Hand-over after the visit to the regional buildings authority. It runs town halls and clinics and will tender for an indoor reception robot. The robot drives itself on wheels, greets people and leads them to a room. It shows notices on a large portrait screen and carries papers or a small parcel on one open tray. A smaller touch screen sits on a head that turns to the visitor.

With the other regions in the framework we should plan for 1,500 a year. The price ceiling is 5,500 euros, so factory cost has to stay near 2,000, with tooling written off over three years.

What they need:
- At most 500 mm wide, 550 mm long and 1,200 mm high, for lifts and queue lanes.
- A mass of 19 kg is the aim. Above 25 kg two people must lift it.
- 10 kg on the tray, with A4 papers lying flat. People will lean on its edge or corner with 150 N.
- 1.2 m/s, and ramps of 1:12 with full load.
- A stop button in reach of bystanders that cuts every drive directly. Loaded, it must stop within 0.6 m on the level and hold on the ramp. Staff must still be able to wheel it aside.
- Every driven wheel stays on the floor over 8 mm dips.
- Eight hours at 60 W average from a 25.2 V battery, which a caretaker changes with the robot standing.
- It sees obstacles at shin height over at least 300 degrees, and table tops up to its own height.
- The head turns at least 15 degrees each way.
- A spilt cup must not reach the electronics.

Given: a 21.5 inch portrait panel (268 x 476 mm active), a 13.3 inch touch panel (294 x 165 mm active), and their charging dock, with contacts 80 and 98 mm above the floor, 29.4 V, 5 A.

We have sheet metal, machining, welding and paint in house. Outside we use moulders, foundries, extruders, a forge, spring and rubber makers, printing bureaus and board assemblers.

# The design

**What the halls ask of it**

I plan with 22 kg empty and 32 kg loaded. Loaded on a 1:12 ramp, 32 x 9.81 / 12 = 26 N pulls it downhill. The structure's worst case is 150 N on the tray's outermost rear corner, with 10 kg aboard.

**Design decisions**

1. **Two driven wheels in front, two castors behind.** The alternative is a middle axle with four castors. That costs two more castors, and in an 8 mm dip the castors before and behind can carry the robot while the driven wheels hang. With front drive, a 130 mm wheel meets each sill before a 50 mm castor does. The price is that nothing stands on the floor ahead of the axle. Two 15 mm rollers sit 89 mm ahead of it, as far as the skirt allows, and 15 mm clear of the floor, to catch a nose-down pitch at about 10 degrees. At 25 mm clear they would land only at 17. They pass over sills of 14 mm, and at the foot of a ramp 7 mm is left.

2. **Hub motors, no gearbox.** Climbing loaded at 0.5 m/s² takes 32 x (0.82 + 0.5) = 42 N, or 1.4 N m a wheel. The motors are rated at 4 N m. Geared motors would need room inside, beside the battery, and more pieces to buy and fit.

3. **Brakes strong enough to hold, too weak to pitch it.** The ramp needs 26 x 0.065 / 2 = 0.85 N m a wheel. About 2 N m a wheel would lift the castors of the empty robot. Spring-applied brakes of 1.5 N m lie between: together 46 N. A yellow rocker at the rear releases them, so that staff can push the robot away.

4. **Each wheel slides on two posts.** The milled 6061 carrier has bushes 47 mm apart, more than the wheel's 44.5 mm overhang, so each bush sees less side load than the wheel carries. Travel is 10 mm each way. Soft coils push the wheel into a dip; cellular polyurethane springs already bear at ride height and limit nodding. A saddle over the axle slot keeps the two bush towers parallel when the axle cap is tightened.

5. **An open slot for the scanner.** A scanner in a slot across the front alone would see about 270 degrees at best. Instead the body stands on four posts above a 33 mm slot. The posts are flat blades, edge-on to the scanner. Each hides less than 5 degrees, which leaves about 340. The two rear posts are also the cable ducts.

6. **A welded frame carries, the shells only cover.** The open tray makes the body a C. Loads go through two bent 30 x 20 x 2 mm tubes, each sill, upright and top arm in one length. At the foot of an upright the corner load and payload give 84 N m / 1,110 mm³ = 76 MPa. 6061-T4 yields at about 110, and at about 95 beside the knee strut's weld, which leaves a factor of 1.25. Load-bearing ABS shells would be some 30 times less stiff for the same section. The chin's two screws locate the front shell; its other six float 1 mm, so weld errors hardly strain it.

7. **Tray on two plate arms.** The 8 mm 6061-T6 arms bolt to the outside of the uprights. The weakest section is at the front tray screw: 45 N m / 283 mm³ = 159 MPa, against a yield of about 240, a factor of 1.5. The axle caps' 6.35 mm plate would reach 45 N m / 199 mm³ = 226 MPa there. The tray is PA6-GF30, because the rail posts load it outside the arms.

8. **The head turns but does not nod.** The screen leans back 35 degrees, for people standing or seated. A second axis would have to hold the head's weight all day. A servo with a 2:1 belt gives 1.4 N m. Starting the 1.6 kg head and holding it on a ramp takes about 0.3 N m. Two 6805 bearings carry it on a hollow spindle, through which the cable passes. Pins end the travel at about 23 degrees.

9. **Cost decides the processes.** At 1,500 a year, moulds pay for shells that need bosses, wells and vents. Stamping and casting dies for the metalwork don't, so plates are laser cut from a few stock gauges. One turned post serves eight times, as four wheel guides and four spacers.

10. **Spills have a way out.** The base has cooling vents on top. A drip tray below them drains past the battery to the right-hand castor's opening. Rubber grommets seal round the scanner and the posts.

11. **Two sensors for what the scanner misses.** A depth camera in the brow looks 45 degrees down, at feet and steps. A range sensor in the chin looks from level to 60 degrees up. At 0.48 m, the distance for braking at 1.5 m/s², it sees up to 238 + 480 x tan 60° = 1,070 mm.

**Making**

- Injection moulding, mostly 2.5 mm walls: skirt, base cover, hatch, drip tray, body pan, front shell, top cover, collar, deck cover, bay liner, head shell and bezel in ABS; the tray in PA6-GF30.
- Laser, and brake where bent, 5052-H32: floor plate, deck, castor bridges, battery stop, scanner plate, body floor, crossbars, camera bracket, display plate, knee struts, shell tabs, neck plate, head plate. Bends have to keep clear of holes.
- Laser, 6061-T6: tray arms, rail, axle caps, neck flange. Brass: charging strips.
- Bent tube: uprights. Mitre-sawn tube: neck. Sawn extrusion: slot posts.
- Milled: wheel carriers. Turned: chassis posts, rail posts, spindle. Turned and milled: neck hub with its pulley teeth.
- Coiled: wheel springs.
- Etched and assembled: power board, motion board, microphone strip.
- Bought: hub motors, castors, rollers, battery, motor driver, computer, scanner, cameras, screens, servo, belt, bearings, stop button, fasteners.

**Cables**

- Motor leads roll in a loop ahead of the axles as the wheels rise and fall.
- Power and data go up through the rear posts, behind the portrait screen and along the top arm.
- The head cable twists in the neck. The bezel's leads are folded, so that it lifts before unplugging.
- The stop button's contact feeds the relays for motors, brakes and servo directly.

**Assembly and service**

1. Floor plate: rollers, posts, driver, wheel carriers, springs, boards.
2. Deck, with scanner, slot posts, drip tray and castors, closes the chassis. Skirt and base cover follow.
3. Body floor with computer, speakers and pan; then the welded frame.
4. Portrait screen, depth camera, pan drive, tray arms, front shell, glass, top cover.
5. Deck cover, liner, tray with rail, neck, head.
6. Battery last, through the rear hatch.

Two screws open the hatch. The pack unplugs and slides out by its handle with the robot standing. The scanner comes out downward once the skirt and the motor driver below it are out.

**Check against the brief**

- Size: met; 422 mm wide, under 480 long, 1,050 high. The bumper strip will bring the length to 500 at most, and the longer skirt to 550 at most.
- Mass: the 19 kg aim is missed; the estimate is 21.9 kg, still to be weighed. That is inside the 25 kg limit. Will the authority accept 22 kg, and under half a kilogram more for the bumper strip and the stair sensor, besides what the longer skirt adds?
- 10 kg and A4: met by calculation; the rail leaves 310 x 254 mm.
- 150 N lean: to be tested; with the load at the tray's outermost corner the 8 mm arms come to two thirds of yield, and the uprights to four fifths beside their welds.
- 1.2 m/s and the ramp: met; 176 rpm, 1.4 of 4 N m. Downhill it is held to 0.7 m/s.
- Stop button: met; it sits about 0.8 m above the floor, at the left rear of the top cover, and one contact feeds the relays of all three drives.
- Stopping distance: 0.50 m loaded by calculation, plus the brakes' delay; to be tested. Down a 1:12 ramp it would need about 1.2 m from full speed, so the controller holds it to 0.7 m/s downhill: 0.7² x 32 / (2 x 20) = 0.39 m, which leaves room for the delay and a weak brake.
- Holding on the ramp: met, 1.5 against 0.85 N m.
- Wheeling aside: met with the pack in. With it out, the brakes stay on until a pack is back in; I still have to ask the authority whether that suits its staff.
- 8 mm dips: the travel is there; the wheel's grip at full droop is to be tested.
- Eight hours: not shown; by calculation a new pack only just reaches them. The robot shuts down with 4% kept back for releasing the brakes: 504 x 0.96 / 60 = 8.1 h, with over two hours of brake release. A tenth kept back would leave 7.6 h. With under 1% in hand, 1% of wear takes it below eight: the pack needs more capacity, or the authority must agree to a change within the day. Running packs down must show the true hours, and at what wear one has to be replaced.
- Battery change: two screws and two plugs, the hatch's and the pack's; to be tested with a caretaker.
- Dock: met; strips at 80 and 98 mm.
- View: met, about 340 degrees. Table tops: to be tested.
- Head: met, 20 degrees each way.
- Spills: to be tested.
- Cost: not costed. Before release, parts, labour and the tooling's share over 4,500 robots have to be added up against the 2,000 euros. Hub motors, shared posts, laser-cut plates and only two castors serve it.

Weak spots: about 20 N on the back of the head lifts the castors of the empty robot until the rollers land, at about 10 degrees of pitch. Its 215 N then act some 126 mm behind them, so a steady 27 N at the head would still carry it over. A push test must show that the robot rocks back. Rollers further forward would hold more, but they would stand outside the skirt and ahead of the bumper. So the skirt must grow forward with them: the 550 mm limit leaves about 50 mm, and how much of it is needed has to be worked out. The rollers may not save it if a fault brakes at peak motor torque down a ramp. The motor driver caps braking at 1.6 N m a wheel, short of lifting the castors; a short inside the driver escapes that cap and must be tried on the ramp. Two needs are missed, a bumper and a separate stair sensor. A front bumper strip, at most 20 mm deep, must cut the drives too, and so must a sensor that tells a stair from a ramp 0.8 m ahead: 0.6 m to stop and 0.2 m to react. The strip has to bend round corners of about 65 mm radius, switch the stop loop's 0.8 A and unplug when the skirt comes off. The sensor's kind, its place and how it opens the loop have to be worked out too.

The model that follows has neither yet. I hold its release for both, for the longer skirt and for the push test.

design.py (build123d, millimetres) builds the pieces and their assembly, and ends with product, the parts list, where each made piece names the folder of its shop programs. Part 1 of 4:

FILE: design.py
"""Reception and guidance robot: two hub-motor wheels, two castors, a C-shaped body with a screen and a tray, and a panning tablet head."""
import functools
import math

from build123d import *


def sin(degrees):
    return math.sin(math.radians(degrees))


def cos(degrees):
    return math.cos(math.radians(degrees))


def tan(degrees):
    return math.tan(math.radians(degrees))


# ---------------------------------------------------------------- sizes
# x runs across (+x is the robot's left), the front is toward -y.
SIDES = (1, -1)
WALL, SEAM, DRAFT = 2.5, 0.5, 1.5  # all mouldings
SHEET, PLATE, THICK, HEAVY = 1.9, 2.66, 4.76, 6.35  # stock gauges
CLEAR = {2.2: 2.6, 2.9: 3.4, 3: 3.4, 3.5: 4, 4: 4.5, 5: 5.5}  # clearance holes by screw size
CLINCH = {3: (4.2, 6.3, 1.5), 4: (5.4, 7.9, 2), 5: (6.4, 8.7, 2)}  # self-clinching nuts: hole, body, height
CUP_D = 11  # wells for sunk screw heads
EDGE = 0.5  # lead-in chamfers
TAP_DRILL, TAP_RUNOUT = {3: 2.5, 4: 3.3, 5: 4.2}, 3
MOUNT_DEPTH, EAR = {3: 5, 4: 7}, (18, 2)  # tapped holes and mounting ears of bought units
SINK = {3: (6.72, 2), 4: (8.96, 2.5)}  # ISO 10642: head and key
RIVET_NUT = (7, 12, 9)  # M5, countersunk: body, length, head
TIE_BASE, TIE_T, TIE_W = (12, 12, 3), 1, 2.5  # cable tie mounts
P_CLIP_T, P_CLIP_W, P_CLIP_REACH = 1.5, 10, 10
GROMMET_WALL, GROMMET_LIP, GROMMET_GRIP = 1, 1.5, 0.2
# Screw heads: diameter, height, crown diameter, drive across flats
HEADS = {("ISO7380", 4): (7.6, 2.2, 3.6, 2.5), ("ISO7380", 5): (9.5, 2.75, 4.4, 3), ("ISO4762", 4): (7, 4, 6.3, 3), ("ISO7045", 3): (5.6, 2.4, 3.2, 1.8),
         ("TAPPING", 2.2): (4.2, 1.8, 2.8, 1.2), ("TAPPING", 2.9): (5.5, 2.4, 3.6, 1.8), ("TAPPING", 3.5): (6.6, 2.9, 4.5, 2.2)}
SCREW_FLANGE = (10, 0.8)  # the washer under a flanged screw's head

# Drive wheels: 5 inch servo hub motors
WHEEL_D, WHEEL_W, RIM_D, TRACK, AXLE_Y = 130, 54, 110, 289, -116
AXLE_Z = WHEEL_D / 2
AXLE_D, AXLE_FLATS, AXLE_LENGTH = 16, 12, 60
MOTOR_W, MOTOR_WALL, TYRE_CROWN = WHEEL_W - 4, 3, 2

# Suspension
TRAVEL, BUFFER_H, BUFFER_BORE, SQUEEZE = 10, 4, 11.5, 0.3
CARRIER_X, CARRIER_W, CARRIER_L, CARRIER_H, GUIDE_PITCH = 100, 28, 104, 20, 76
SADDLE_L, SADDLE_H = 30, 30  # over the axle's slot: it keeps the towers parallel when the cap is tightened
BUMP_D, BUMP_L = 19, 20  # cellular springs that bear at ride height: they carry the pitch, and the coils hold a wheel down in a dip
CARRIER_Z = AXLE_Z - AXLE_FLATS / 2 + SQUEEZE
SLOT_W, SLOT_DEPTH = AXLE_D + 0.1, AXLE_FLATS - SQUEEZE
BUSH_D, BUSH_L, BUSH_GRIP, BUSH_FLANGE = 14, 9, 0.05, (20, 1)  # ISO 3547 flanged bushes, in H7 seats
CAP_L, CAP_THREAD = 42, 10
CAP_HOLES = [(x, y) for x in (-7.5, 7.5) for y in (-14, 14)]
POST_D, POST_PLAY, POST_L, POST_THREAD = 12, 0.1, 90, 14
PILOT_D, PILOT_L, PILOT_EDGE, PILOT_PLAY, PILOT_CLEAR = 7, 2.2, 0.3, 0.03, 7.4  # a guide's pilots stand in reamed holes, a spacer's in clear ones
SPRING_WIRE, SPRING_D, SPRING_COILS, SPRING_FREE = 2, 26, 9, 68

# Chassis
FLOOR_TOP = CARRIER_Z - BUSH_FLANGE[1] - TRAVEL - BUFFER_H
FLOOR_Z = FLOOR_TOP - PLATE
DECK_Z = FLOOR_TOP + POST_L
DECK_TOP = DECK_Z + PLATE
SPRING_L = DECK_Z - CARRIER_Z - CARRIER_H
LIMITS, LIMIT_L = [(s * CARRIER_X, AXLE_Y) for s in SIDES], DECK_Z - CARRIER_Z - SADDLE_H - TRAVEL  # standoffs under the deck end the travel before a cellular spring is crushed
TOWER_D, TOWER_H = 19, DECK_Z - BUMP_L + SQUEEZE - BUSH_FLANGE[1] - CARRIER_Z  # inside the springs: the bushes stand further apart than the wheel overhangs them
GUIDES = [(s * CARRIER_X, AXLE_Y + e * GUIDE_PITCH / 2) for s in SIDES for e in SIDES]
REAR_SPACER = (74, 179)  # the battery slides out between the rear two
SPACERS = [(s * x, y) for x, y in ((172, -24), REAR_SPACER) for s in SIDES]
POSTS = GUIDES + SPACERS
FLOOR_SIDE, FLOOR_FRONT, WING_Y = 109, -204, (-40, 86)
BATTERY, BATTERY_Y = (130, 150, 72), 85
BATTERY_FRONT, BATTERY_REAR = BATTERY_Y - BATTERY[1] / 2, BATTERY_Y + BATTERY[1] / 2
XT60, FUSE, SOCKET_DEPTH, SOCKET_GRIP = (16, 8, 16), (11, 12, 4), 6, 0.06  # the pack's plug and its mini blade fuse, both behind the hatch
PLUG_AT, FUSE_AT, HANDLE, HANDLE_Z = (16, BATTERY[1] / 2 + 6, 56), (-22, BATTERY[1] / 2 + 8, 56), (56, 14, 6), 14
PAD, PAD_GAP, PAD_PITCH = (36, 25, 3), 2, 70  # foam ahead of the pack and over it, squeezed by a third
PAD_Z = FLOOR_TOP + BATTERY[2] + PAD_GAP
STOP_W, STOP_FOOT, STOP_LIP, STOP_Y = 40, 22, 32, BATTERY_FRONT - PAD_GAP  # the pack slides in against this stop and under its lip
STOP_HOLES = [(s * 10, STOP_Y - 13) for s in SIDES]
DRIVER, DRIVER_Y = (97, 150, 31), -110
DRIVER_HOLES = [(s * 38, e * 65) for s in SIDES for e in SIDES]
DRIVER_SOCKETS = {"left": (34, 38), "right": (-34, 38), "supply": (16, 65), "bus": (-16, 65)}
MOTOR_CLIP, MOTOR_LOOP_Y = (62, -150), -178  # the motor cables roll in a loop ahead of the axles
PCB, BOARD_LIFT = 1.6, 10
BOARD_Z = FLOOR_TOP + BOARD_LIFT
POWER_AT, POWER_BOARD = (118, 24), (92, 120)
POWER_SOCKETS = {"battery": (24, -53), "drive": (-2, -53), "hatch": (-1, -3), "body": (39, 38),
                 "logic": (-41, -6), "stop": (-41, 13), "brakes": (-31.3, 16), "servo": (-21.3, 16)}
XT60_PITCH = 7.2
MOTION_AT, MOTION_BOARD = (-120, 20), (60, 60)
MOTION_SOCKETS = {"supply": (9, 24), "computer": (-11, 24), "driver": (12, -24), "lidar": (-10, -24)}

# Anti-tip rollers in the skirt's front corners: they meet the floor before the skirt does
ROLLER_X, ROLLER_Y, ROLLER_D, ROLLER_W, ROLLER_H, ROLLER_PIN = 122, -205, 15, 12, 27, 4
ROLLER_PLATE, ROLLER_HOLES = (38, 14, 1), [(s * 14, 0) for s in SIDES]
ROLLER_DROP = ROLLER_H - ROLLER_D / 2
ROLLER_SCREWS = [(s * ROLLER_X + x, ROLLER_Y + y) for s in SIDES for x, y in ROLLER_HOLES]

# Castors: 50 mm wheels, 44 mm square of M5 holes
CASTOR_X, CASTOR_Y, CASTOR_D, CASTOR_W, TRAIL = 128, 140, 50, 26, 20
CASTOR_H, CASTOR_PLATE, CASTOR_PLATE_T = 72, 58, 2.5
RACE_D, RACE_H = 36, 7
CASTOR_HOLES = [(s * 22, e * 22) for s in SIDES for e in SIDES]
BRIDGE_W, BRIDGE_SPAN, BRIDGE_FOOT = 60, 84, 22
BRIDGE_HOLES = [(s * 16, e * 58) for s in SIDES for e in SIDES]

# Outlines in plan: height, tilt, front corner (x, y, radius), rear corner (x, y, radius), bulge of the sides
CROWN = 1100
SKIRT_ROWS = [
    (35, 0, 127, -158, 61, 127, 143, 61, 11),
    (60, 0, 130, -161, 63, 130, 150, 63, 11),
    (100, 0, 132, -163, 64, 133, 157, 64, 12),
    (146, 0, 133, -164, 65, 135, 161, 65, 12),
]
BODY_ROWS = [
    (189, 0, 133, -164, 65, 135, 161, 65, 12),
    (212, 0, 132.5, -163.5, 65, 134.5, 160.5, 65, 12),
    (260, 0, 124, -162, 65, 127, 154, 65, 11),
    (300, 0, 115, -151, 70, 121, 149, 65, 9),
    (460, 0, 100, -108, 80, 117, 142, 65, 4),
    (610, 4, 98, -83, 74, 113, 165, 63, 1),
    (745, 8.7, 100, -71, 62, 110, 140, 60, 0.5),
    (786, 8.7, 93, -70, 60, 104, 134, 57, 0.5),
]

# Base shells and the lidar slot
SKIRT_Z, SKIRT_EDGE, BASE_TOP = SKIRT_ROWS[0][0], 7, 148
SKIRT_TOP = BASE_TOP - WALL - 0.3
SKIRT_SCREWS = [(s * x, y) for x, y in ((40, -194), (172, 55), (90, 190)) for s in SIDES]
WHEEL_HOLE, GUARD_Y, GUARD_TOP = (WHEEL_W + 8, WHEEL_D + 10, 10), -60, 130  # a mudguard stands behind each wheel
COVER_SCREWS = [(s * 70, y) for y in (-195, 198) for s in SIDES]
COVER_VENTS, COVER_VENT_PITCH, COVER_VENT, COVER_VENT_Y = 20, 7.5, (50, 3), 115
SEAL_GAP, SEAL_GRIP = 1.5, 1.2  # rubber lines the cover's holes round the lidar and the posts
DRIP_X, DRIP_W, DRIP_WALL, DRIP_EAR = (-92, 84), 64, 2, (16, 18)  # under the vents; it drains to the right, past the pack
DRIP_SCREWS = [(s * 68, COVER_VENT_Y + e * (DRIP_W + DRIP_EAR[1]) / 2) for s in SIDES for e in SIDES]
PANEL_Y, PANEL_W, PANEL_TOP = 204, 180, 128  # the recess at the rear, with the battery's hatch
HATCH, HATCH_WAY, HATCH_Z, HATCH_RIM, HATCH_PLAY = (166, 88), (136, 78), 82, (1.5, 4), 0.3
HATCH_SCREWS, HATCH_LUG = [(s * 77, HATCH_Z) for s in SIDES], 16  # into two lugs of the floor plate
PROP_X, PROP_D, PROP_WALL, CONNECTOR, CONNECTOR_Z = 56, 13, 2, (34, 14, 11), 111  # two props hold the pack in; one plug frees the hatch
STRIP, STRIP_STUDS, STRIP_HEIGHTS = (70, 12, 1.21), 44, (98, 80)
ROCKER_AT, RELEASE_AT, JACK_AT = (-38, 58), (0, 58), (38, 58)  # power, brake release and charging cord
NUT_H, LUG_T, LUG_L = 3.2, 0.8, 14  # ring terminals between two nuts
LIDAR_Y, LIDAR_D, LIDAR_H, LIDAR_FOOT, LIDAR_PCD = -89, 55, 41, 72, 60
LIDAR_PLATE, LIDAR_BOLTS = (60, 104), [(s * 20, e * 44) for s in SIDES for e in SIDES]
FRONT_POST, FRONT_POST_AT, FRONT_PORTS, FRONT_DUCT = (45, 12), (140, -176), 33, (22, 7)
REAR_POST, REAR_POST_AT, REAR_PORTS, REAR_DUCT = (68, 18), (146, 131), 56, (46, 13)
DUCT_MOUTH = (42, 13)  # in the plates
SLOT_POST_L, PORT_THREAD = 51, 12

# Body
PAN_Z, PAN_CHAMFER, PAN_RIM, BAND_TOP, BAND_Y = 181, 13, BODY_ROWS[0][0], BODY_ROWS[1][0], -5
BODY_Z = DECK_TOP + SLOT_POST_L
BODY_TOP = BODY_Z + PLATE
PAN_SCREWS = [(s * x, y) for x, y in ((55, -185), (165, -30), (45, 192)) for s in SIDES]
VENT_Y, VENT_L, VENT_H, VENT_WEB, VENT_PITCH, BAND_VENT_Z, DECK_VENT_Z = 72, 68, 3.2, 5, 6.2, 195, 218.5
LEAN, FACE_Y, FACE_Z = 14, -165.4, 487  # the middle of the front glass
GLASS, GLASS_SEAT, WINDOW = (290, 480, 2.8), 3, (270, 476)  # the glass lies in a pocket
NOSE, BROW_SLIT, BROW_Z, CHIN_SLOT, CHIN_Z = (-131, 742), (75, 8), 733.5, (22, 7), 238
TOP_Z, TOP_SLOPE, SHOULDER, RIM_Z = 782, 8.7, 15, 745  # heights at y = 0
LID_HALF, LID_NOSE, LID_Y = 132, 106, 138
LEDGE_W, LEDGE_T, LEDGE_GAP, LEDGE_LEAN, LEDGE_Y, LID_EAR = 5, 2, 0.2, 0.3, -30, 16  # on the front shell's shoulders, under the top cover
BACK_LEAN, BACK_Y, BACK_Z, FOOT_RADIUS, NECK_RADIUS = 7.6, -122, 360, 115, 70  # the edge of the bay
SHELF_Z, SHELF_SLOPE, SHELF_EDGE = 286, 5.5, 5  # the white deck at y = 0
SHELF_POSTS, SHELF_POST_L = [(s * x, y) for x, y in ((140, -50), (72, 188)) for s in SIDES], 70
# Bay liner: run along the bay's edge, half width, rise, shoulder radius, lean of the flank
LINER_ROWS = [(110, 194, 30, 26, 2), (147, 189, 30, 26, 2), (196, 184.6, 30, 26, 2), (325, 179.4, 30, 26, 2), (496, 168.8, 30, 26, 2),
              (539, 165.3, 29, 25, 5), (595, 163.2, 26, 22, 22), (630, 163.7, 24, 20, 32), (735, 167.8, 23, 18, 32), (790, 169.4, 15, 17, 32), (865, 169.4, 8, 12, 32)]
LINER_SCREWS, LINER_SCREW_X, LINER_WELL = (385, 640), 52, 25  # heights; seat behind the bay's edge
FINGER_T, FINGER_W, FINGER_L, FINGER_PLAY = 1.2, 7, 5, 0.5  # ribs that reach behind the next cover and keep the seam flush
LINER_FINGERS, DECK_FINGERS = (250, 380, 490), (15, 125)  # runs along the bay's edge; y
LINER_HOOKS, HOOK_L, HOOK_H = (28, 54), 7, 4  # the liner's roof hangs on the neck plate

# Frame of 30 x 20 x 2 tube
TUBE_X, TUBE_W, TUBE_H, TUBE_WALL, TUBE_BEND = 100, 30, 20, 2, 60
TUBE_DEPTH, ARM_Z, SILL_END, ARM_END = 38, 750, 165, 128  # middle line: behind the glass, at y = 0, and its two ends
SILL_BOLTS, LID_SCREWS, TRAY_BOLTS = (-95, 148), (5, 116), (448, 515)
CROSSBAR_H, CAMERA_Y, CAMERA_HOLES, SENSOR_HOLES = 24, -96, 60, 32
BROW_SCREWS, BROW_SCREW_Z, CHIN_SCREWS, CHIN_SCREW_Z, CHIN_Y = 60, 733, 46, 215, -217
CHIN_BEND_Z, SENSOR_TILT, SENSOR_RUN, SENSOR_FLANGE = 217, 30, 11, (46, 18)  # the range sensor looks up through the chin's slot
KNEE_Y, KNEE_Z, KNEE_W = -95, 295, 18  # a strut across each lower bend keeps the lean that the welding jig sets
FLOAT_HOLE = 5.5  # drilled after welding, from the sills' bolt holes: the chin's screws locate the front shell, and the others float 1 each way
CAMERA_BAR_Z, CAMERA_BAR_H, CAMERA_TILT, CAMERA_RUN, CAMERA_FLANGE = 732, 16, 45, 9.5, (80, 18)  # it looks down through the brow's slit
CHEEK_SCREWS, CHEEK_SCREW_X, TAB = (330, 540), 156, (50, 18)
DISPLAY, DISPLAY_DEPTH, VESA = (285, 490, 10), 7.5, 100  # 21.5 inch module, VESA 100 x 100 M4
DISPLAY_GASKET = (283, 488, 5.5, 3)  # foam between panel and shell, squeezed by a third
DISPLAY_PLATE = (222, 120)
VESA_HOLES = [(s * VESA / 2, e * VESA / 2) for s in SIDES for e in SIDES]
DISPLAY_BACK = TUBE_DEPTH - TUBE_H / 2 - PLATE
COLUMN_TIES = {"display": (0, -50, 6), "head": (36, 50, 6), "camera": (-32, 50, 4), "servo": (20, 50, 3), "servo supply": (-66, 50, 3), "stop": (72, 50, 3)}  # x and v on the display plate, cable size
NECK_TIE = (60, 102)
COMPUTER, COMPUTER_Y, COMPUTER_HOLES = (120, 115, 42), 58, [(s * 67, e * 45) for s in SIDES for e in SIDES]
COMPUTER_SOCKETS = {"display": (-12, -1), "camera": (-32, -1), "servo": (12, -1), "head": (32, -1), "chin": (-48, -1), "supply": (42, 1), "base": (-42, 1), "left": (14, 1), "right": (-14, 1)}
SOCKET_Z = 32
SPEAKER, SPEAKER_X, SPEAKER_HOLES = (28, 70, 56), 166, 84
SPEAKER_MOUNTS = [(0, e * SPEAKER_HOLES / 2) for e in SIDES]

# Tray and rail
TRAY, TRAY_Y, TRAY_Z, TRAY_LIP, TRAY_CORNER = (350, 300, 13), 74, 448, 3, 40
TRAY_FLOOR = TRAY_Z + TRAY[2] - TRAY_LIP
BRACE_Z, BRACE_T, BRACE_END, BRACE_TOE = 438, 8, 153, 205  # the toe lies inside the tray's rim
TRAY_SCREWS, TRAY_THREAD, TRAY_LUG = (-16, 120), 9, (16, 7)
RIB_Y, RIB_PITCH, RIB_T, RIB_DEPTHS = -67, 34, 1.5, (11,) * 7 + (7, 7)
RAIL, RAIL_Y, RAIL_CORNER = (346, 290), 77, 38
RAIL_Z, RAIL_W, RAIL_EDGE, RAIL_POST_D, RAIL_THREAD = 513, 18, 0.8, 15, 10
RAIL_POSTS = [(s * x, y) for x, y in ((162, -40), (164, 165)) for s in SIDES]
BUTTON_AT, BUTTON_D, BUTTON_HOLE = (112, 145), 26, 22.3
BUTTON_L, BUTTON_THREAD, BUTTON_STROKE, BUTTON_BLOCK, BUTTON_TABS = 18, 22, 2, (20, 29), 7

# Neck
NECK_Y, NECK_D, NECK_WALL, COLLAR_D, COLLAR_H, COLLAR_GAP, COLLAR_SPIGOT = 132, 50, 2, 82, 7, 3.5, 61
PAN_PLATE_TOP, PAN_PLATE_Y = 770, (38, 176)
SPINDLE_FLANGE, SPINDLE_FLANGE_T, SPINDLE_PCD, SPINDLE_BORE, SPINDLE_SHOULDER = 72, 8, 60, 20, (28.5, 1)
BEARING, HUB_PLAY, SPINDLE_GRIP, SPINDLE_WAIST = (25, 37, 7), 0.01, 0.01, 24.6  # 6805, on seats of 37 H7 and 25 k5
HUB_Z, HUB_L, HUB_BORE, HUB_STEP = PAN_PLATE_TOP + SPINDLE_FLANGE_T + SPINDLE_SHOULDER[1], 62, 34, 9
HUB_D = NECK_D - 2 * NECK_WALL - 0.3
CLIP_GROOVE, CLIP_T, SPINDLE_TIP = (23.9, 1.3), 1.2, 4  # DIN 471, 25 mm
SPINDLE_SEAT = SPINDLE_FLANGE_T + SPINDLE_SHOULDER[1]
SPINDLE_GROOVE = SPINDLE_SEAT + HUB_L
WAIST_ENDS = (SPINDLE_SEAT + BEARING[2] + 1, SPINDLE_GROOVE - BEARING[2] - 1)
SPINDLE_L = SPINDLE_GROOVE + CLIP_GROOVE[1] + SPINDLE_TIP
BELT_PITCH, BELT_L, BELT_W, BELT_T, HUB_TEETH, SERVO_TEETH = 3, 246, 6, 1.3, 60, 30  # HTD 3M
TOOTH_GAP, TOOTH_DEPTH, TOOTH_W, PITCH_LINE = 1.984, 1.25, 7, 0.38
PAN_RANGE, STOP_R, STOP_D, STOP_SLOT, STOP_DEPTH = 20, 22.7, 4, 4.763, 4  # the head stays clear of the stop button, and a finger's width off the top cover
NECK_SCREWS = (819, 829)
SERVO, SERVO_OFFSET, SERVO_EARS, SERVO_RISE = (20, 40, 26), 10, (10, 48), 6
SPLINE_D, SPLINE_TOP = 5.9, 12  # 25-tooth servo spline

# Head
HEAD_Y, HEAD_Z, HEAD_TILT = 43, 942, 35
HEAD, HEAD_CORNER, HEAD_DEPTH = (358, 262, 18), 32, 58
HUMP = [(167, 76), (167, -53), (122, -58), (122, -113)]  # half the outline of the stepped back
BEZEL_RIM, TOUCH_T, TOUCH_GAP, BEZEL_T = 2.2, 1.1, 1.1, 4.2
HEAD_PANEL, HEAD_WINDOW, HEAD_PANEL_V = (305, 188, 4.5), (296, 168), -5  # 13.3 inch, active 294 x 165
HEAD_SCREWS = [(s * 150, v) for v in (106, -108) for s in SIDES]
NECK_V, FLANGE_D, FLANGE_PCD, FLANGE_BORE, HEAD_PAD, HEAD_CABLE_WAY, HEAD_GROMMET = 6, 80, 68, 44, 1, 30, 22
HEAD_PLATE, HEAD_PLATE_V, APP_BOARD, APP_V, APP_LIFT = (152, 144), -32, (146, 102), -51, 12
APP_SUPPLY, TOUCH_TAIL, TOUCH_SLOT = (44, 46), (25, -106), (24, 4)
APP_SOCKETS = {"screen": (-20, -40), "touch": (25, -40), "camera": (-20, 42), "microphones": (22, 42), "left": (62, 30), "right": (-62, 30)}
ANTENNA_AT = (120, 52)
FACE_CAMERA_V, MIC_V, MIC_BOARD, MIC_LIFT, MIC_SCREWS = 98, 115, (150, 16), 4, 80
MICS, MIC_PORT, MIC_SOCKET = (-60, -20, 20, 60), 0.5, (0, -4)
GASKET, GASKET_GAP = (1.8, 4.8, 1), 0.7  # foam, squeezed by 30%
MIC_MOUNTS = [(s * MIC_SCREWS / 2, 0) for s in SIDES]


# ---------------------------------------------------------------- places worked out from the sizes
def at(point, way=(0, 0, 1)):
    """A place whose z axis points this way."""
    return Plane(origin=point, z_dir=way).location


def face(up, deep=0):
    """y and z of a point so far up the front glass, and so deep behind it."""
    return FACE_Y + up * sin(LEAN) + deep * cos(LEAN), FACE_Z + up * cos(LEAN) - deep * sin(LEAN)


def column_y(z, deep=TUBE_DEPTH):
    return FACE_Y + deep / cos(LEAN) + (z - FACE_Z) * tan(LEAN)


def bay_y(z):
    return BACK_Y + (z - BACK_Z) * tan(BACK_LEAN)


def top_z(y, z):
    return z + y * tan(TOP_SLOPE)


def meeting(line, z):
    """Where a leaning line y(z) meets the top's slope through height z."""
    y = line(z) / (1 - (line(1) - line(0)) * tan(TOP_SLOPE))
    return y, top_z(y, z)


def blade(centre, side):
    """A slot post stands edge-on to the lidar."""
    x, y = side * centre[0], centre[1]
    return Location((x, y, 0), (0, 0, math.degrees(math.atan2(y - LIDAR_Y, x))))


def circle_of(pcd):
    return [(pcd / 2 * cos(a), pcd / 2 * sin(a)) for a in (45, 135, 225, 315)]


def moved(points, x=0, y=0):
    return [(a + x, b + y) for a, b in points]


def board_holes(size, edge=5):
    return [(s * (size[0] / 2 - edge), e * (size[1] / 2 - edge)) for s in SIDES for e in SIDES]


UP, DOWN, FORE, AFT = (0, 0, 1), (0, 0, -1), (0, -1, 0), (0, 1, 0)
ON_BASE = (Align.CENTER, Align.CENTER, Align.MIN)
UNDER_BASE = (Align.CENTER, Align.CENTER, Align.MAX)
FACE = Location((0, FACE_Y, FACE_Z), (90 - LEAN, 0, 0))  # z out of the front glass
LID = Location((0, 0, TOP_Z), (TOP_SLOPE, 0, 0))  # z out of the top cover
HEAD_FRAME = Location((0, HEAD_Y, HEAD_Z), (90 - HEAD_TILT, 0, 0))  # z out of the touch screen
PANEL = Location((0, PANEL_Y, 0), (-DRAFT, 0, 0)) * Location((0, 0, 0), (-90, 0, 180)) * Pos(0, 0, WALL)  # z out of the hatch, y up
FRONT_POSTS, REAR_POSTS = ([blade(centre, s) for s in SIDES] for centre in (FRONT_POST_AT, REAR_POST_AT))
PORTS = [tuple((post * Pos(e * pitch / 2, 0)).position)[:2] for posts, pitch in ((FRONT_POSTS, FRONT_PORTS), (REAR_POSTS, REAR_PORTS)) for post in posts for e in SIDES]
BRIDGE_BOLTS = [(s * CASTOR_X + x, CASTOR_Y + y) for s in SIDES for x, y in BRIDGE_HOLES]
STANDOFFS = [(c[0] + x, c[1] + y) for c, size in ((POWER_AT, POWER_BOARD), (MOTION_AT, MOTION_BOARD)) for x, y in board_holes(size)]
UNIT_SCREWS = [(x, COMPUTER_Y + y) for x, y in COMPUTER_HOLES] + [(s * SPEAKER_X + x, VENT_Y + y) for s in SIDES for x, y in SPEAKER_MOUNTS]
BAY_CORNER = meeting(bay_y, RIM_Z)
SILL_Z = BODY_TOP + TUBE_H / 2
TUBE_PATH = [(SILL_END, SILL_Z), (column_y(SILL_Z), SILL_Z), meeting(column_y, ARM_Z), (ARM_END, top_z(ARM_END, ARM_Z))]
TUBE_IN, TUBE_OUT = TUBE_X - TUBE_W / 2, TUBE_X + TUBE_W / 2
LID_BOSS = (TOP_Z - ARM_Z) * cos(TOP_SLOPE) - TUBE_H / 2  # from the top cover's face to the tubes
BUTTON = LID * Pos(BUTTON_AT[0], BUTTON_AT[1] / cos(TOP_SLOPE))
COLLAR = LID * Pos(0, NECK_Y / cos(TOP_SLOPE))
CAMERA = Location((0, CAMERA_Y - PLATE, CAMERA_BAR_Z + CAMERA_BAR_H / 2), (90 + CAMERA_TILT, 0, 0)) * Pos(0, CAMERA_RUN, -PLATE)  # z along the depth camera's view
SENSOR = Location((0, CHIN_Y + 2 * PLATE, CHIN_BEND_Z), (90 - SENSOR_TILT, 0, 0)) * Pos(0, SENSOR_RUN, 2 * PLATE)  # z along the range sensor's view
KNEE_SPAN = Vector(column_y(KNEE_Z) - KNEE_Y, KNEE_Z - SILL_Z)
ROLLERS = [at((s * ROLLER_X, ROLLER_Y, FLOOR_Z - ROLLER_DROP), (s, 0, 0)) for s in SIDES]
HUB_PD, SERVO_PD = (teeth * BELT_PITCH / math.pi for teeth in (HUB_TEETH, SERVO_TEETH))
BELT_SPAN = (BELT_L - math.pi * (HUB_PD + SERVO_PD) / 2) / 4
BELT_CENTRES = BELT_SPAN + math.sqrt(BELT_SPAN**2 - (HUB_PD - SERVO_PD) ** 2 / 8)
SERVO_Y, PAN_PLATE_Z = NECK_Y - BELT_CENTRES, PAN_PLATE_TOP - THICK
PULLEY_Z = HUB_Z - PAN_PLATE_Z
SERVO_HOLES = [(s * SERVO_EARS[0] / 2, -SERVO_OFFSET + e * SERVO_EARS[1] / 2) for s in SIDES for e in SIDES]
STOP_SWING = PAN_RANGE + 2  # the slot's ends lie a little beyond the controller's limits
NECK_END = (HEAD_FRAME * Pos(0, NECK_V, -HEAD_DEPTH - HEAVY)).position
NECK_KNEE = NECK_END.Z - (NECK_Y - NECK_END.Y) * tan(HEAD_TILT)
NECK_FOOT, NECK_MITRE = HUB_Z + HUB_STEP, (90 - HEAD_TILT) / 2
NECK_L, ELBOW_L = NECK_KNEE - NECK_FOOT, (NECK_Y - NECK_END.Y) / cos(HEAD_TILT)
HEAD_FLOOR = WALL - HEAD_DEPTH
PLATE_SEAT = HEAD_FLOOR + HEAD_PAD
APP_Z = PLATE_SEAT + APP_LIFT
HEAD_SEAT = 2 * WALL + 0.5 - HEAD[2]  # where the bezel's bosses meet the shell's cups


# ---------------------------------------------------------------- outlines and sculpted bodies
def corners(points):
    """A face through (x, y) or (x, y, radius)."""
    edges, ends = [], []
    for a, b, c in zip([points[-1], *points], points, [*points[1:], points[0]]):
        p, radius = Vector(*b[:2]), b[2] if len(b) > 2 else 0
        u, v = (Vector(*a[:2]) - p).normalized(), (Vector(*c[:2]) - p).normalized()
        half = u.get_angle(v) / 2
        ends.append((p + u * (radius / tan(half)), p + v * (radius / tan(half))))
        if radius:
            edges.append(Edge.make_three_point_arc(ends[-1][0], p + (u + v).normalized() * (radius / sin(half) - radius), ends[-1][1]))
    edges += [Edge.make_line(a[1], b[0]) for a, b in zip(ends, [*ends[1:], ends[0]]) if (a[1] - b[0]).length > 1e-6]
    outline = Face(Wire(edges))
    return outline if outline.normal_at().Z > 0 else -outline


def both_sides(half):
    return [*half, *((-p[0], *p[1:]) for p in half[::-1])]


def grown(points, by):
    """The corners of an anticlockwise outline, moved outward."""
    out = []
    for a, b, c in zip([points[-1], *points], points, [*points[1:], points[0]]):
        u, v = (Vector(*b[:2]) - Vector(*a[:2])).normalized(), (Vector(*c[:2]) - Vector(*b[:2])).normalized()
        p = Vector(*b[:2]) + Vector(u.Y + v.Y, -u.X - v.X) * (by / (1 + u.dot(v)))
        out.append((p.X, p.Y, max(b[2] + math.copysign(1, u.cross(v).Z) * by, 0) if len(b) > 2 else 0))
    return out


def across(points, width=700):
    """A side profile (y, z) drawn out along x."""
    return Solid.extrude(Plane.YZ.offset(-width / 2) * corners(points), (width, 0, 0))


def plan(fx, fy, fr, rx, ry, rr, bulge, inset=0):
    """Four corner arcs, joined by crowned front, sides and rear."""
    front, rear = Vector(fx, fy), Vector(rx, ry)
    nose = Vector(0, fy + math.sqrt((CROWN - fr) ** 2 - fx**2))
    tail = Vector(0, ry - math.sqrt((CROWN - rr) ** 2 - rx**2))
    span = (rear - front).length
    way, side = (rear - front) / span, span**2 / (8 * bulge) + fr
    along = ((side - fr) ** 2 - (side - rr) ** 2 + span**2) / (2 * span)
    flank = front + way * along + Vector(-way.Y, way.X) * math.sqrt((side - fr) ** 2 - along**2)
    a, b, c, d = ((p - q).normalized() for p, q in ((front, nose), (front, flank), (rear, flank), (rear, tail)))

    def on(centre, radius, toward):
        return centre + toward.normalized() * (radius - inset)

    half = [on(front, fr, a), on(front, fr, a + b), on(front, fr, b), on(flank, side, b + c), on(rear, rr, c), on(rear, rr, c + d), on(rear, rr, d)]
    ring = [*half, on(tail, CROWN, Vector(AFT)), *(Vector(-p.X, p.Y) for p in half[::-1]), on(nose, CROWN, Vector(FORE)), half[0]]
    return Wire([Edge.make_three_point_arc(*ring[k : k + 3]) for k in range(0, 16, 2)])


def blend(rows, where):
    """A row between the given ones, on curves that never overshoot them."""
    steps = [b[0] - a[0] for a, b in zip(rows, rows[1:])]
    rates = [[(v - u) / h for u, v in zip(a, b)] for a, b, h in zip(rows, rows[1:], steps)]
    slopes = [rates[0], *([2 * p * q / (p + q) if p * q > 0 else 0 for p, q in zip(a, b)] for a, b in zip(rates, rates[1:])), rates[-1]]
    k = max(i for i in range(len(steps)) if i == 0 or rows[i][0] <= where)
    h, t = steps[k], (where - rows[k][0]) / steps[k]
    return [(1 + 2 * t) * (1 - t) ** 2 * a + t * (1 - t) ** 2 * h * p + t * t * (3 - 2 * t) * b + t * t * (t - 1) * h * q for a, b, p, q in zip(rows[k], rows[k + 1], slopes[k], slopes[k + 1])]


def hull(rows, low, high, count, inset):
    """A smooth solid through outlines in plan."""
    sections = [blend(rows, low + (high - low) * k / (count - 1)) for k in range(count)]
    return Solid.make_loft([plan(*sizes, inset).moved(Location((0, 0, z), (tilt, 0, 0))) for z, tilt, *sizes in sections])


def well(depth, inset, diameter=CUP_D):
    """A drafted well for a sunk screw: its seat at z = 0, open toward +z. Grown by the wall, it is the cup behind it."""
    return Solid.make_cone(diameter / 2 + inset, diameter / 2 + inset + (depth + inset) * tan(DRAFT), depth + inset, Plane.XY.offset(-inset))


def boss(screw, length):
    """A boss for a thread-forming screw: its mouth at z = 0, its root toward -z."""
    tube = Solid.make_cone(screw + 0.2 + length * tan(0.6), screw + 0.2, length, Plane.XY.offset(-length))
    mouth = 0.42 * screw
    return tube - Solid.make_cone(mouth - (length + 1) * tan(0.6), mouth + tan(0.6), length + 2, Plane.XY.offset(-length - 1))


def slot(length, width):
    """A face with round ends, along x."""
    return corners([(s * length / 2, e * width / 2, width / 2) for s, e in ((1, 1), (-1, 1), (-1, -1), (1, -1))])


def hat(span, height, foot, thickness):
    """The side profile of a bent hat: its web's inside at 0, its feet's far faces at the height."""
    a, b, r = span / 2, span / 2 + thickness, thickness
    return [(-b - foot, height), (-a, height, 2 * r), (-a, 0, r), (a, 0, r), (a, height, 2 * r), (b + foot, height),
            (b + foot, height - r), (b, height - r, r), (b, -r, 2 * r), (-b, -r, 2 * r), (-b, height - r, r), (-b - foot, height - r)]


def bend_line(path, radius):
    """A tube's middle line through (y, z) corners."""
    with BuildLine(Plane.YZ) as line:
        FilletPolyline(*path, radius=radius)
    return line.wire()


@functools.cache
def skirt_body(inset=0):
    with BuildPart() as body:
        add(hull(SKIRT_ROWS, SKIRT_Z + inset, SKIRT_TOP + inset, 9, inset))
        fillet(body.faces().sort_by(Axis.Z)[0].edges(), SKIRT_EDGE - inset)
        with BuildSketch(Plane.XY):
            with Locations((0, PANEL_Y - inset / cos(DRAFT) + 50)):
                RectangleRounded(PANEL_W + 2 * inset, 100, 6 + inset)
        extrude(amount=PANEL_TOP + inset, taper=DRAFT, mode=Mode.SUBTRACT)
        with Locations([at((x, y, FLOOR_Z - WALL), DOWN) for x, y in SKIRT_SCREWS]):
            add(well(10, inset), mode=Mode.SUBTRACT)
    return body.part


@functools.cache
def pan_body(inset=0):
    outline, rim = BODY_ROWS[0][2:], PAN_RIM - 1.5
    slope = math.degrees(math.atan2(rim - PAN_Z, PAN_CHAMFER))
    levels = [(PAN_Z + inset, PAN_CHAMFER + SEAM + inset * tan(slope / 2)), (rim + inset * tan(45 - slope / 2), SEAM + inset), (BAND_TOP + 4, inset - 0.1)]
    with BuildPart() as body:
        add(Solid.make_loft([plan(*outline, step).moved(Pos(0, 0, z)) for z, step in levels], ruled=True))
        with Locations([at((x, y, BODY_Z - WALL), DOWN) for x, y in PAN_SCREWS]):
            add(well(10, inset), mode=Mode.SUBTRACT)
    return body.part


def pan_opening():
    """All above the pan: its rim at the front, its band at the rear."""
    return across([(-330, PAN_RIM), (BAND_Y + SEAM, PAN_RIM), (BAND_Y + SEAM + 0.6, BAND_TOP), (330, BAND_TOP), (330, 300), (-330, 300)])


@functools.cache
def envelope(inset=0):
    """The body before its face and its bay are cut: it tapers upward to a sloping top with round shoulders."""
    with BuildPart() as body:
        add(hull(BODY_ROWS, PAN_RIM - 4 - inset, BODY_ROWS[-1][0], 25, inset))
        split(bisect_by=Plane(LID).offset(-inset), keep=Keep.BOTTOM)
        fillet(body.faces().filter_by(GeomType.PLANE).sort_by(Axis.Z)[-1].edges(), SHOULDER - inset)
    return body.part


@functools.cache
def upper_body(inset=0):
    """The envelope with the chin, the pocket of the glass, the brow and the bevel above it."""
    seat, low, high, side = GLASS_SEAT, -GLASS[1] / 2 - SEAM, GLASS[1] / 2 + SEAM, GLASS[0] / 2 + SEAM
    step = [face(low - 1 - inset / 2), face(low + 0.2, seat)]
    scoop = [face(-330), *step, face(high + 1, seat), (*NOSE, 3), (NOSE[0] + 60, NOSE[1] + 60), (-300, NOSE[1] + 60), (-300, face(-330)[1])]
    rim = grown([(side, -seat - 8), (side + 40, -seat - 8), (side + 40, 0), (side + 0.6, 0)], -inset)
    rims = [FACE * Solid.extrude(Plane.XZ.offset(300) * corners([(s * x, z) for x, z, _ in rim]), (0, 600, 0)) for s in SIDES]
    return envelope(inset) - (across(grown(scoop, inset)) - rims)


def bay(gap=0):
    """The open bay, as a side profile; gap moves its edge into the bay."""
    return grown([(330, BAND_TOP), (330, top_z(330, RIM_Z)), (*BAY_CORNER, NECK_RADIUS), (bay_y(BAND_TOP), BAND_TOP, FOOT_RADIUS)], -gap)


@functools.cache
def lid_room(gap=0):
    """What the top cover takes of the body, in its own frame: a panel between the shoulders, and the whole tail."""
    half = [(LID_NOSE, -150), (LID_NOSE, -134), (LID_HALF, -104, 30), (LID_HALF, LID_Y), (260, LID_Y), (260, 300)]
    prism = Solid.extrude(Pos(0, 0, -80) * corners(grown(both_sides(half), gap)), (0, 0, 160))
    floor = NOSE[1] + 1 - gap
    above = across([(NOSE[0] - 40, floor + 1.4), (-90, floor - 1.4), (-90, 700), (330, 700), (330, 900), (NOSE[0] - 40, 900)])
    return prism & above.moved(LID.inverse())


def shell_opening():
    """All behind and below the front shell."""
    foot = PAN_RIM + 0.3
    return across([(-330, foot), (-330, 100), (330, 100), *bay()[1:], (BAND_Y, BAND_TOP), (BAND_Y, foot)])


def shell_window():
    """The display's window and the two sensor openings, all along y."""
    with BuildPart() as cut:
        with BuildSketch(Plane.XZ.offset(60)):
            with Locations((0, face(0, GLASS_SEAT)[1])):
                RectangleRounded(WINDOW[0], WINDOW[1] * cos(LEAN), 2)
        extrude(amount=200)
        split(bisect_by=Plane(FACE).offset(-SEAM), keep=Keep.BOTTOM)
        for z, size, near, far in ((BROW_Z, BROW_SLIT, -100, -130), (CHIN_Z, CHIN_SLOT, -215, -230)):
            with BuildSketch(Plane.XZ.offset(-near)):
                with Locations((0, z)):
                    SlotOverall(*size)
            extrude(amount=near - far)
    return cut.part


def shelf_plane(drop=0):
    return Plane(Location((0, 0, SHELF_Z), (-SHELF_SLOPE, 0, 0))).offset(-drop)


@functools.cache
def deck_body(inset=0):
    with BuildPart() as body:
        add(hull(BODY_ROWS, PAN_RIM + 10 - inset, 330, 9, inset))
        split(bisect_by=shelf_plane(inset), keep=Keep.BOTTOM)
        fillet(body.faces().filter_by(GeomType.PLANE).sort_by(Axis.Z)[-1].edges(), SHELF_EDGE - inset)
        with Locations([(x, y, BODY_TOP + SHELF_POST_L + WALL) for x, y in SHELF_POSTS]):
            add(well(40, inset), mode=Mode.SUBTRACT)
    return body.part


def arch(half, rise, radius, lean, inset):
    """The liner's section: two round shoulders and a flat crown. An inset one reaches 1 past the base."""
    centre = Vector(half - radius * cos(lean), -radius * sin(lean))
    sag = rise - centre.Y - radius
    crown = (centre.X**2 + sag**2) / (2 * sag) + radius
    way, r, base = (centre - Vector(0, rise - crown)).normalized(), radius - inset, -1 if inset else 0
    foot = Vector(centre.X + math.sqrt(r**2 - (base - centre.Y) ** 2), base)
    side = [foot, centre + ((foot - centre).normalized() + way).normalized() * r, centre + way * r]
    ring = [*side, Vector(0, rise - inset), *(Vector(-p.X, p.Y) for p in side[::-1])]
    return Wire([*(Edge.make_three_point_arc(*ring[k : k + 3]) for k in (0, 2, 4)), Edge.make_line(ring[-1], ring[0])])


def bay_edge(run):
    """The plane across the bay's edge, so far along it from the lower band; its y axis points into the bay."""
    foot_turn, neck_turn = 90 + BACK_LEAN, 90 - BACK_LEAN - TOP_SLOPE
    foot_lead, neck_lead = FOOT_RADIUS * tan(foot_turn / 2), NECK_RADIUS * tan(neck_turn / 2)
    straight = (BAY_CORNER[1] - BAND_TOP) / cos(BACK_LEAN) - foot_lead - neck_lead
    point, heading = Vector(0, bay_y(BAND_TOP) + foot_lead, BAND_TOP), -90
    for length, radius in ((FOOT_RADIUS * math.radians(foot_turn), FOOT_RADIUS), (straight, 0), (NECK_RADIUS * math.radians(neck_turn), NECK_RADIUS), (400, 0)):
        step, run = min(run, length), max(run - length, 0)
        turn = math.degrees(step / radius) if radius else 0
        chord = 2 * radius * sin(turn / 2) if radius else step
        point, heading = point + Vector(0, sin(heading + turn / 2), cos(heading + turn / 2)) * chord, heading + turn
    return Plane(point, (1, 0, 0), (0, sin(heading), cos(heading)))


@functools.cache
def liner_body(inset=0):
    first, last, count = LINER_ROWS[0][0], LINER_ROWS[-1][0], 44
    runs = [first + (last - first) * k / (count - 1) for k in range(count)]
    tail = (150, *BODY_ROWS[-2][3:-1], 2)
    with BuildPart() as body:
        add(Solid.make_loft([bay_edge(run) * arch(*blend(LINER_ROWS, run)[1:], inset) for run in runs]))
        rim = Location((0, 0, RIM_Z), (TOP_SLOPE, 0, 0))
        beyond = Solid.make_box(500, 200, 80, Plane((-250, 120, -50))) - Solid.extrude(Pos(0, 0, -60) * Face(plan(*tail, inset + 0.3)), (0, 0, 100))
        add(rim * beyond, mode=Mode.SUBTRACT)
        with Locations([at((s * LINER_SCREW_X, bay_y(z) + LINER_WELL, z), AFT) for z in LINER_SCREWS for s in SIDES]):
            add(well(15, inset), mode=Mode.SUBTRACT)
    return body.part


@functools.cache
def head_body(inset=0):
    hump = both_sides([(x, v, 16) for x, v in HUMP[::-1]])
    with BuildPart() as body:
        with BuildSketch(Plane.XY.offset(inset - HEAD[2])):
            shrink = inset + HEAD[2] * tan(DRAFT) - inset * tan(DRAFT)
            RectangleRounded(HEAD[0] - 2 * shrink, HEAD[1] - 2 * shrink, HEAD_CORNER - shrink)
        extrude(amount=HEAD[2], taper=-DRAFT)
        fillet(body.faces().sort_by(Axis.Z)[0].edges(), 5 - inset)
        with BuildSketch(Plane.XY.offset(inset - HEAD_DEPTH)):
            add(corners(grown(hump, -inset + inset * tan(DRAFT))))
        extrude(amount=HEAD_DEPTH - HEAD[2] + 1, taper=-DRAFT)
        fillet(body.faces().sort_by(Axis.Z)[0].edges(), 7 - inset)
        with Locations([at((x, v, WALL + 0.5 - HEAD[2]), DOWN) for x, v in HEAD_SCREWS]):
            add(well(6, inset, 7), mode=Mode.SUBTRACT)
    return body.part


def vents(first, rows, split_rows):
    """Slots through both sides of the body."""
    half = (VENT_L - VENT_WEB) / 2
    with BuildPart() as cut:
        with BuildSketch(Plane.YZ.offset(190)):
            for row in range(rows):
                with Locations((VENT_Y, first + row * VENT_PITCH)):
                    if row in split_rows:
                        with GridLocations(half + VENT_WEB, 0, 2, 1):
                            SlotOverall(half, VENT_H)
                    else:
                        SlotOverall(VENT_L, VENT_H)
        extrude(amount=26)
        mirror(about=Plane.YZ)
    return cut.part


def band_vents():
    return vents(BAND_VENT_Z, 3, (0, 1, 2))


def deck_vents():
    return vents(DECK_VENT_Z, 7, (1, 3, 5))


def panel_openings():
    """Holes in the recess: the battery's way, and the hatch's two screws."""
    with BuildPart() as cut:
        with BuildSketch(Plane(PANEL)):
            with Locations((0, HATCH_Z)):
                RectangleRounded(*HATCH_WAY, 3)
            with Locations(HATCH_SCREWS):
                Circle(CLEAR[4] / 2)
        extrude(amount=-2 * WALL - 1)
    return cut.part


def post_holes(play):
    """Openings for the four slot posts."""
    return [post * slot(size[0] + 2 * play, size[1] + 2 * play) for posts, size in ((FRONT_POSTS, FRONT_POST), (REAR_POSTS, REAR_POST)) for post in posts]


# ---------------------------------------------------------------- mouldings
def wheel_rooms(spare=0, top=GUARD_TOP):
    """The inside of the mudguards, which lean in toward their top; with a wall to spare, their outside."""
    with BuildPart() as rooms:
        with BuildSketch(Plane.XY.offset(SKIRT_Z)):
            with Locations([(s * TRACK / 2, AXLE_Y) for s in SIDES]):
                RectangleRounded(WHEEL_HOLE[0] + 2 * spare, WHEEL_HOLE[1] + 2 * spare, WHEEL_HOLE[2] + spare)
        extrude(amount=top - SKIRT_Z, taper=1)
        split(bisect_by=Plane(Location((0, GUARD_Y, SKIRT_Z), (-91, 0, 0))))
    return rooms.part


def make_skirt():
    with BuildPart() as skirt:
        add(skirt_body())
        add(skirt_body(WALL), mode=Mode.SUBTRACT)
        add(wheel_rooms(WALL))
        add(wheel_rooms(), mode=Mode.SUBTRACT)
        with BuildSketch(Plane.XY.offset(SKIRT_Z - 1)):  # openings in its floor
            with Locations([(s * TRACK / 2, AXLE_Y) for s in SIDES]):
                RectangleRounded(*WHEEL_HOLE)
            with Locations([(s * ROLLER_X, ROLLER_Y) for s in SIDES]):
                RectangleRounded(ROLLER_W + 7, ROLLER_D + 2, 2)
            with Locations([(s * CASTOR_X, CASTOR_Y) for s in SIDES]):
                Circle(TRAIL + CASTOR_D / 2 + 5)
        extrude(amount=WALL + 1, mode=Mode.SUBTRACT)
        with Locations([(x, y, FLOOR_Z) for x, y in SKIRT_SCREWS]):
            Cylinder(CLEAR[4] / 2, 8, mode=Mode.SUBTRACT)
        add(panel_openings(), mode=Mode.SUBTRACT)
    return skirt.part

def make_battery_hatch():  # its outside on z = 0
    (rim, depth), way = HATCH_RIM, [size - 2 * HATCH_PLAY for size in HATCH_WAY]
    pack = Plane(PANEL.inverse() * at((0, BATTERY_REAR, 0), AFT))
    with BuildPart() as hatch:
        with BuildSketch(Plane((0, HATCH_Z, -WALL))):
            RectangleRounded(*HATCH, 5)
        extrude(amount=WALL, taper=DRAFT)
        chamfer(hatch.faces().sort_by(Axis.Z)[-1].edges(), EDGE)
        with BuildSketch(Plane((0, HATCH_Z, -WALL))):  # its rim enters the skirt
            RectangleRounded(*way, 3)
        extrude(amount=-depth, taper=DRAFT)
        with BuildSketch(Plane((0, HATCH_Z, -WALL))):
            RectangleRounded(way[0] - 2 * rim, way[1] - 2 * rim, 3 - rim)
        extrude(amount=-depth, taper=-DRAFT, mode=Mode.SUBTRACT)
        for diameter, taper, mode in ((PROP_D, 0.55, Mode.ADD), (PROP_D - 2 * PROP_WALL, -0.55, Mode.SUBTRACT)):
            with BuildSketch(Plane((0, HATCH_Z, -WALL))):
                with GridLocations(2 * PROP_X, 0, 2, 1):
                    Circle(diameter / 2)
            extrude(amount=BATTERY_REAR - PANEL_Y - 4, taper=taper, mode=mode)
        split(bisect_by=pack)
        with BuildSketch():  # screws, studs, two 19 x 13 rocker switches and an M8 socket
            with Locations(HATCH_SCREWS + [(s * STRIP_STUDS / 2, z) for s in SIDES for z in STRIP_HEIGHTS]):
                Circle(CLEAR[4] / 2)
            with Locations(ROCKER_AT, RELEASE_AT):
                Rectangle(19.2, 12.9)
            with Locations(JACK_AT):
                Circle(8.2 / 2)
        extrude(amount=-WALL, mode=Mode.SUBTRACT)
    return hatch.part


def drip_body(inset=0):
    """The drip tray's block, drawn on past its open end. An inset one reaches 1 above the deck's underside."""
    length, lean = DRIP_X[1] - DRIP_X[0] + 20, (DECK_Z - PAD_Z - inset) * tan(DRAFT) + inset
    with BuildPart() as body:
        with BuildSketch(Plane((DRIP_X[1] - length / 2, COVER_VENT_Y, PAD_Z + inset))):
            RectangleRounded(length - 2 * lean, DRIP_W - 2 * lean, 6 - inset)
        extrude(amount=DECK_Z - PAD_Z - inset + bool(inset), taper=-DRAFT)
        fillet(body.faces().sort_by(Axis.Z)[0].edges(), 3 - inset)
    return body.part


def make_drip_tray():  # it hangs under the deck, and holds the pack down
    with BuildPart() as tray:
        add(drip_body())
        with BuildSketch(Plane((0, COVER_VENT_Y, DECK_Z))):
            with GridLocations(2 * DRIP_SCREWS[0][0], 0, 2, 1):
                RectangleRounded(DRIP_EAR[0], DRIP_W + 2 * DRIP_EAR[1], 5)
            with Locations(moved(DRIP_SCREWS, 0, -COVER_VENT_Y)):
                Circle(CLEAR[4] / 2, mode=Mode.SUBTRACT)
        extrude(amount=-DRIP_WALL)
        add(drip_body(DRIP_WALL), mode=Mode.SUBTRACT)
        split(bisect_by=Plane(at((DRIP_X[0], 0, DECK_Z), (cos(DRAFT), 0, sin(DRAFT)))))
    return tray.part


def make_base_cover():
    outline, under = SKIRT_ROWS[-1][2:], BASE_TOP - WALL
    with BuildPart() as cover:
        extrude(Face(plan(*outline)).moved(Pos(0, 0, under)), WALL, UP)
        chamfer(cover.faces().sort_by(Axis.Z)[-1].edges(), 1)
        lip = Face(plan(*outline, WALL + 0.8), [plan(*outline, WALL + 2.3)])  # it centres the skirt
        extrude(lip.moved(Pos(0, 0, under)), 3, DOWN)
        with Locations([(x, y, DECK_TOP + WALL) for x, y in COVER_SCREWS]):
            add(well(under - DECK_TOP - WALL + 1, WALL))
            add(well(12, 0), mode=Mode.SUBTRACT)
            Cylinder(CLEAR[4] / 2, 8, mode=Mode.SUBTRACT)
        with BuildSketch(Plane.XY.offset(under)):
            add(post_holes(SEAL_GAP))
            with Locations((0, LIDAR_Y)):
                Circle(LIDAR_D / 2 + SEAL_GAP)
            with Locations((0, COVER_VENT_Y)):
                with GridLocations(COVER_VENT_PITCH, 0, COVER_VENTS, 1):
                    SlotOverall(*COVER_VENT, rotation=90)
        extrude(amount=WALL, mode=Mode.SUBTRACT)
    return cover.part


def make_body_pan():
    with BuildPart() as pan:
        add(pan_body())
        add(pan_body(WALL), mode=Mode.SUBTRACT)
        add(pan_opening(), mode=Mode.SUBTRACT)
        with BuildSketch(Plane.XY.offset(PAN_Z - 1)):
            add(post_holes(SEAM))
        extrude(amount=WALL + 2, mode=Mode.SUBTRACT)
        with Locations([(x, y, BODY_Z) for x, y in PAN_SCREWS]):
            Cylinder(CLEAR[4] / 2, 8, mode=Mode.SUBTRACT)
        add(band_vents(), mode=Mode.SUBTRACT)
    return pan.part


def tab_y(z):
    return column_y(z) - 7


SHELL_BOSSES = [(s * x, y, z) for x, y, z in ((CHIN_SCREWS, CHIN_Y, CHIN_SCREW_Z), *((CHEEK_SCREW_X, tab_y(z), z) for z in CHEEK_SCREWS), (BROW_SCREWS, CAMERA_Y, BROW_SCREW_Z)) for s in SIDES]


LID_POINTS = [(LID.inverse() * Pos(0, y, top_z(y, ARM_Z))).position.Y for y in LID_SCREWS]
LID_BOSSES = [(s * TUBE_X, v, z) for v, z in zip(LID_POINTS, (-LID_BOSS, WALL - LID_BOSS)) for s in SIDES]  # the rear two clamp the front shell's ears


def along_lid(profile, start, end, side):
    """A section (x, z) in the top cover's frame, drawn out along its slope."""
    return LID * Solid.extrude(Plane.XZ.offset(-start) * corners([(side * x, *rest) for x, *rest in profile]), (0, end - start, 0))


def shoulder_sections():
    """The ledge that carries the top cover's edge, and the ear that reaches from it down to the top arm: each with its two ends."""
    seam, top = LID_HALF + SEAM, -WALL - LEDGE_GAP
    edge, under, toe, foot = seam - LEDGE_W, top - LEDGE_T, TUBE_X - 8, WALL - LID_BOSS
    ledge = [(seam + 1, top), (edge, top), (edge + LEDGE_LEAN, under), (seam + 1, under)]
    ear = [(edge + 1, top), (edge - 3, top, 3), (TUBE_OUT - 3, foot, 1), (toe, foot), (toe, -LID_BOSS), (TUBE_OUT - 1.5, -LID_BOSS, 3), (edge - 1.5, under, 1), (edge + 1, under)]
    return [(ledge, LEDGE_Y, LID_Y - SEAM), (ear, LID_POINTS[1] - LID_EAR / 2, LID_POINTS[1] + LID_EAR / 2)]


def run_out(profile, side):
    """A section along the ledge that fades ahead of it, more gently than the top slopes."""
    low, high, end = min(z for x, z in profile), max(z for x, z in profile), LID_Y - SEAM
    start = LEDGE_Y - (high - low) / tan(TOP_SLOPE - DRAFT)
    return along_lid(profile, start, end, side) & LID * across([(start, high), (LEDGE_Y, low), (end, low), (end, high)])


def make_front_shell():
    seam, top = LID_HALF + SEAM, -WALL - LEDGE_GAP
    root = [(seam, top - LEDGE_T), (seam + LEDGE_T, top - LEDGE_T), (seam + LEDGE_T + LEDGE_LEAN, 0.5 - WALL), (seam, 0.5 - WALL)]
    seam_draft = [(seam, top), (seam + LEDGE_LEAN, 0.2), (seam, 0.2)]
    with BuildPart() as room:
        add(upper_body(WALL))
        with Locations([at(point, AFT) for point in SHELL_BOSSES]):
            add(boss(3.5, 40), mode=Mode.SUBTRACT)
    with BuildPart() as shell:
        add(upper_body())
        add(room.part, mode=Mode.SUBTRACT)
        add(shell_opening(), mode=Mode.SUBTRACT)
        add(LID * lid_room(SEAM), mode=Mode.SUBTRACT)
        add(shell_window(), mode=Mode.SUBTRACT)
        add([run_out(root, s) for s in SIDES])
        add([along_lid(*section, s) for section in shoulder_sections() for s in SIDES])
        add([run_out(seam_draft, s) for s in SIDES], mode=Mode.SUBTRACT)
        with BuildSketch(Plane(LID).offset(-LID_BOSS)):  # the ears' slots open to the front
            with Locations([(s * TUBE_X, LID_POINTS[1] - LID_EAR / 2) for s in SIDES]):
                SlotCenterToCenter(LID_EAR, CLEAR[3.5], rotation=90)
        extrude(amount=WALL, mode=Mode.SUBTRACT)
    return shell.part


def make_top_cover():
    with BuildPart() as room:
        add(upper_body(WALL).moved(LID.inverse()))
        with Locations([at(point, DOWN) for point in LID_BOSSES]):
            add(boss(3.5, LID_BOSS), mode=Mode.SUBTRACT)
    with BuildPart() as cover:
        add(upper_body().moved(LID.inverse()))
        add(lid_room(), mode=Mode.INTERSECT)
        add(room.part, mode=Mode.SUBTRACT)
        split(bisect_by=Plane.XY.offset((RIM_Z - TOP_Z) * cos(TOP_SLOPE)))
        for place, diameter in ((COLLAR, COLLAR_SPIGOT + 0.2), (BUTTON, BUTTON_HOLE)):
            with Locations(LID.inverse() * place):
                Cylinder(diameter / 2, 2 * WALL + 2, mode=Mode.SUBTRACT)
    return cover.part


def make_neck_collar():
    bore, spigot, flare = NECK_D / 2 + COLLAR_GAP, COLLAR_SPIGOT / 2, COLLAR_D / 2
    with BuildPart() as collar:
        with BuildSketch(Plane.XZ):
            add(corners([(bore + 0.3, -WALL), (spigot, -WALL), (spigot, 0), (spigot + 0.1, COLLAR_H - 2, 0.8), (flare - 4, 1.8, 1), (flare - 2.4, 0), (flare, 0),
                         (flare - 0.1, 1.2), (flare - 3, 3.6, 3), (spigot + 1, COLLAR_H, 3), (bore, COLLAR_H)]))
        revolve()
    return collar.part


def rib(start, inner, outer, length):
    """A drafted rib between two x, from its tip on the start plane back along that plane's z."""
    ends = [Wire.make_rect(abs(outer - inner) + 2 * z * tan(0.6), FINGER_T + 2 * z * tan(0.6)).moved(Pos((inner + outer) / 2, 0, z)) for z in (0, length)]
    return start.location * Solid.make_loft(ends, ruled=True)


def make_deck_cover():
    band, tip = Face(plan(*BODY_ROWS[1][2:])), BAND_TOP - FINGER_L
    halves = [(y, (band & Edge.make_line((0, y), (300, y))).edges()[0].length) for y in DECK_FINGERS]
    with BuildPart() as room:
        add(deck_body(WALL))
        add([rib(Plane((0, y, tip)), s * (half - WALL - FINGER_W), s * (half + 5), 60) for y, half in halves for s in SIDES], mode=Mode.SUBTRACT)
    with BuildPart() as cover:
        add(deck_body())
        add(room.part, mode=Mode.SUBTRACT)
        add(across(bay(SEAM)), mode=Mode.INTERSECT)
        add([rib(Plane((0, y, tip)), s * (half - WALL - FINGER_W), s * (half - WALL - FINGER_PLAY), FINGER_L + 2 * SEAM) for y, half in halves for s in SIDES])
        with Locations([(x, y, BODY_TOP + SHELF_POST_L) for x, y in SHELF_POSTS]):
            Cylinder(CLEAR[4] / 2, 8, mode=Mode.SUBTRACT)
        add(deck_vents(), mode=Mode.SUBTRACT)
    return cover.part


def liner_hooks():
    """Ribs in the roof's tail, and their jaws that slide over the neck plate's rear edge."""
    edge, top, low = PAN_PLATE_Y[1], PAN_PLATE_TOP + LEDGE_GAP, PAN_PLATE_Z - LEDGE_GAP
    throat = (edge + 1.5, top - 0.1)
    web = [(edge + 1.5, top + 2 * HOOK_H), (edge + 1.5, low), (edge - 30, low - 0.6), (edge - 30, low - 15), (edge + 34, low - 15), (edge + 34, top + 2 * HOOK_H)]
    jaw = [(edge + 20, top + HOOK_H), (edge - HOOK_L, top + HOOK_H - 0.5), (edge - HOOK_L, top + 0.8), (edge - HOOK_L + 3, top), throat, (edge + 20, throat[1])]
    ribs = [rib(Plane((s * x, edge - 30, 0), UP, AFT), low - 20, top + 20, 70) for x in LINER_HOOKS for s in SIDES]
    return ([across(profile) & blank for blank in ribs] for profile in (web, jaw))
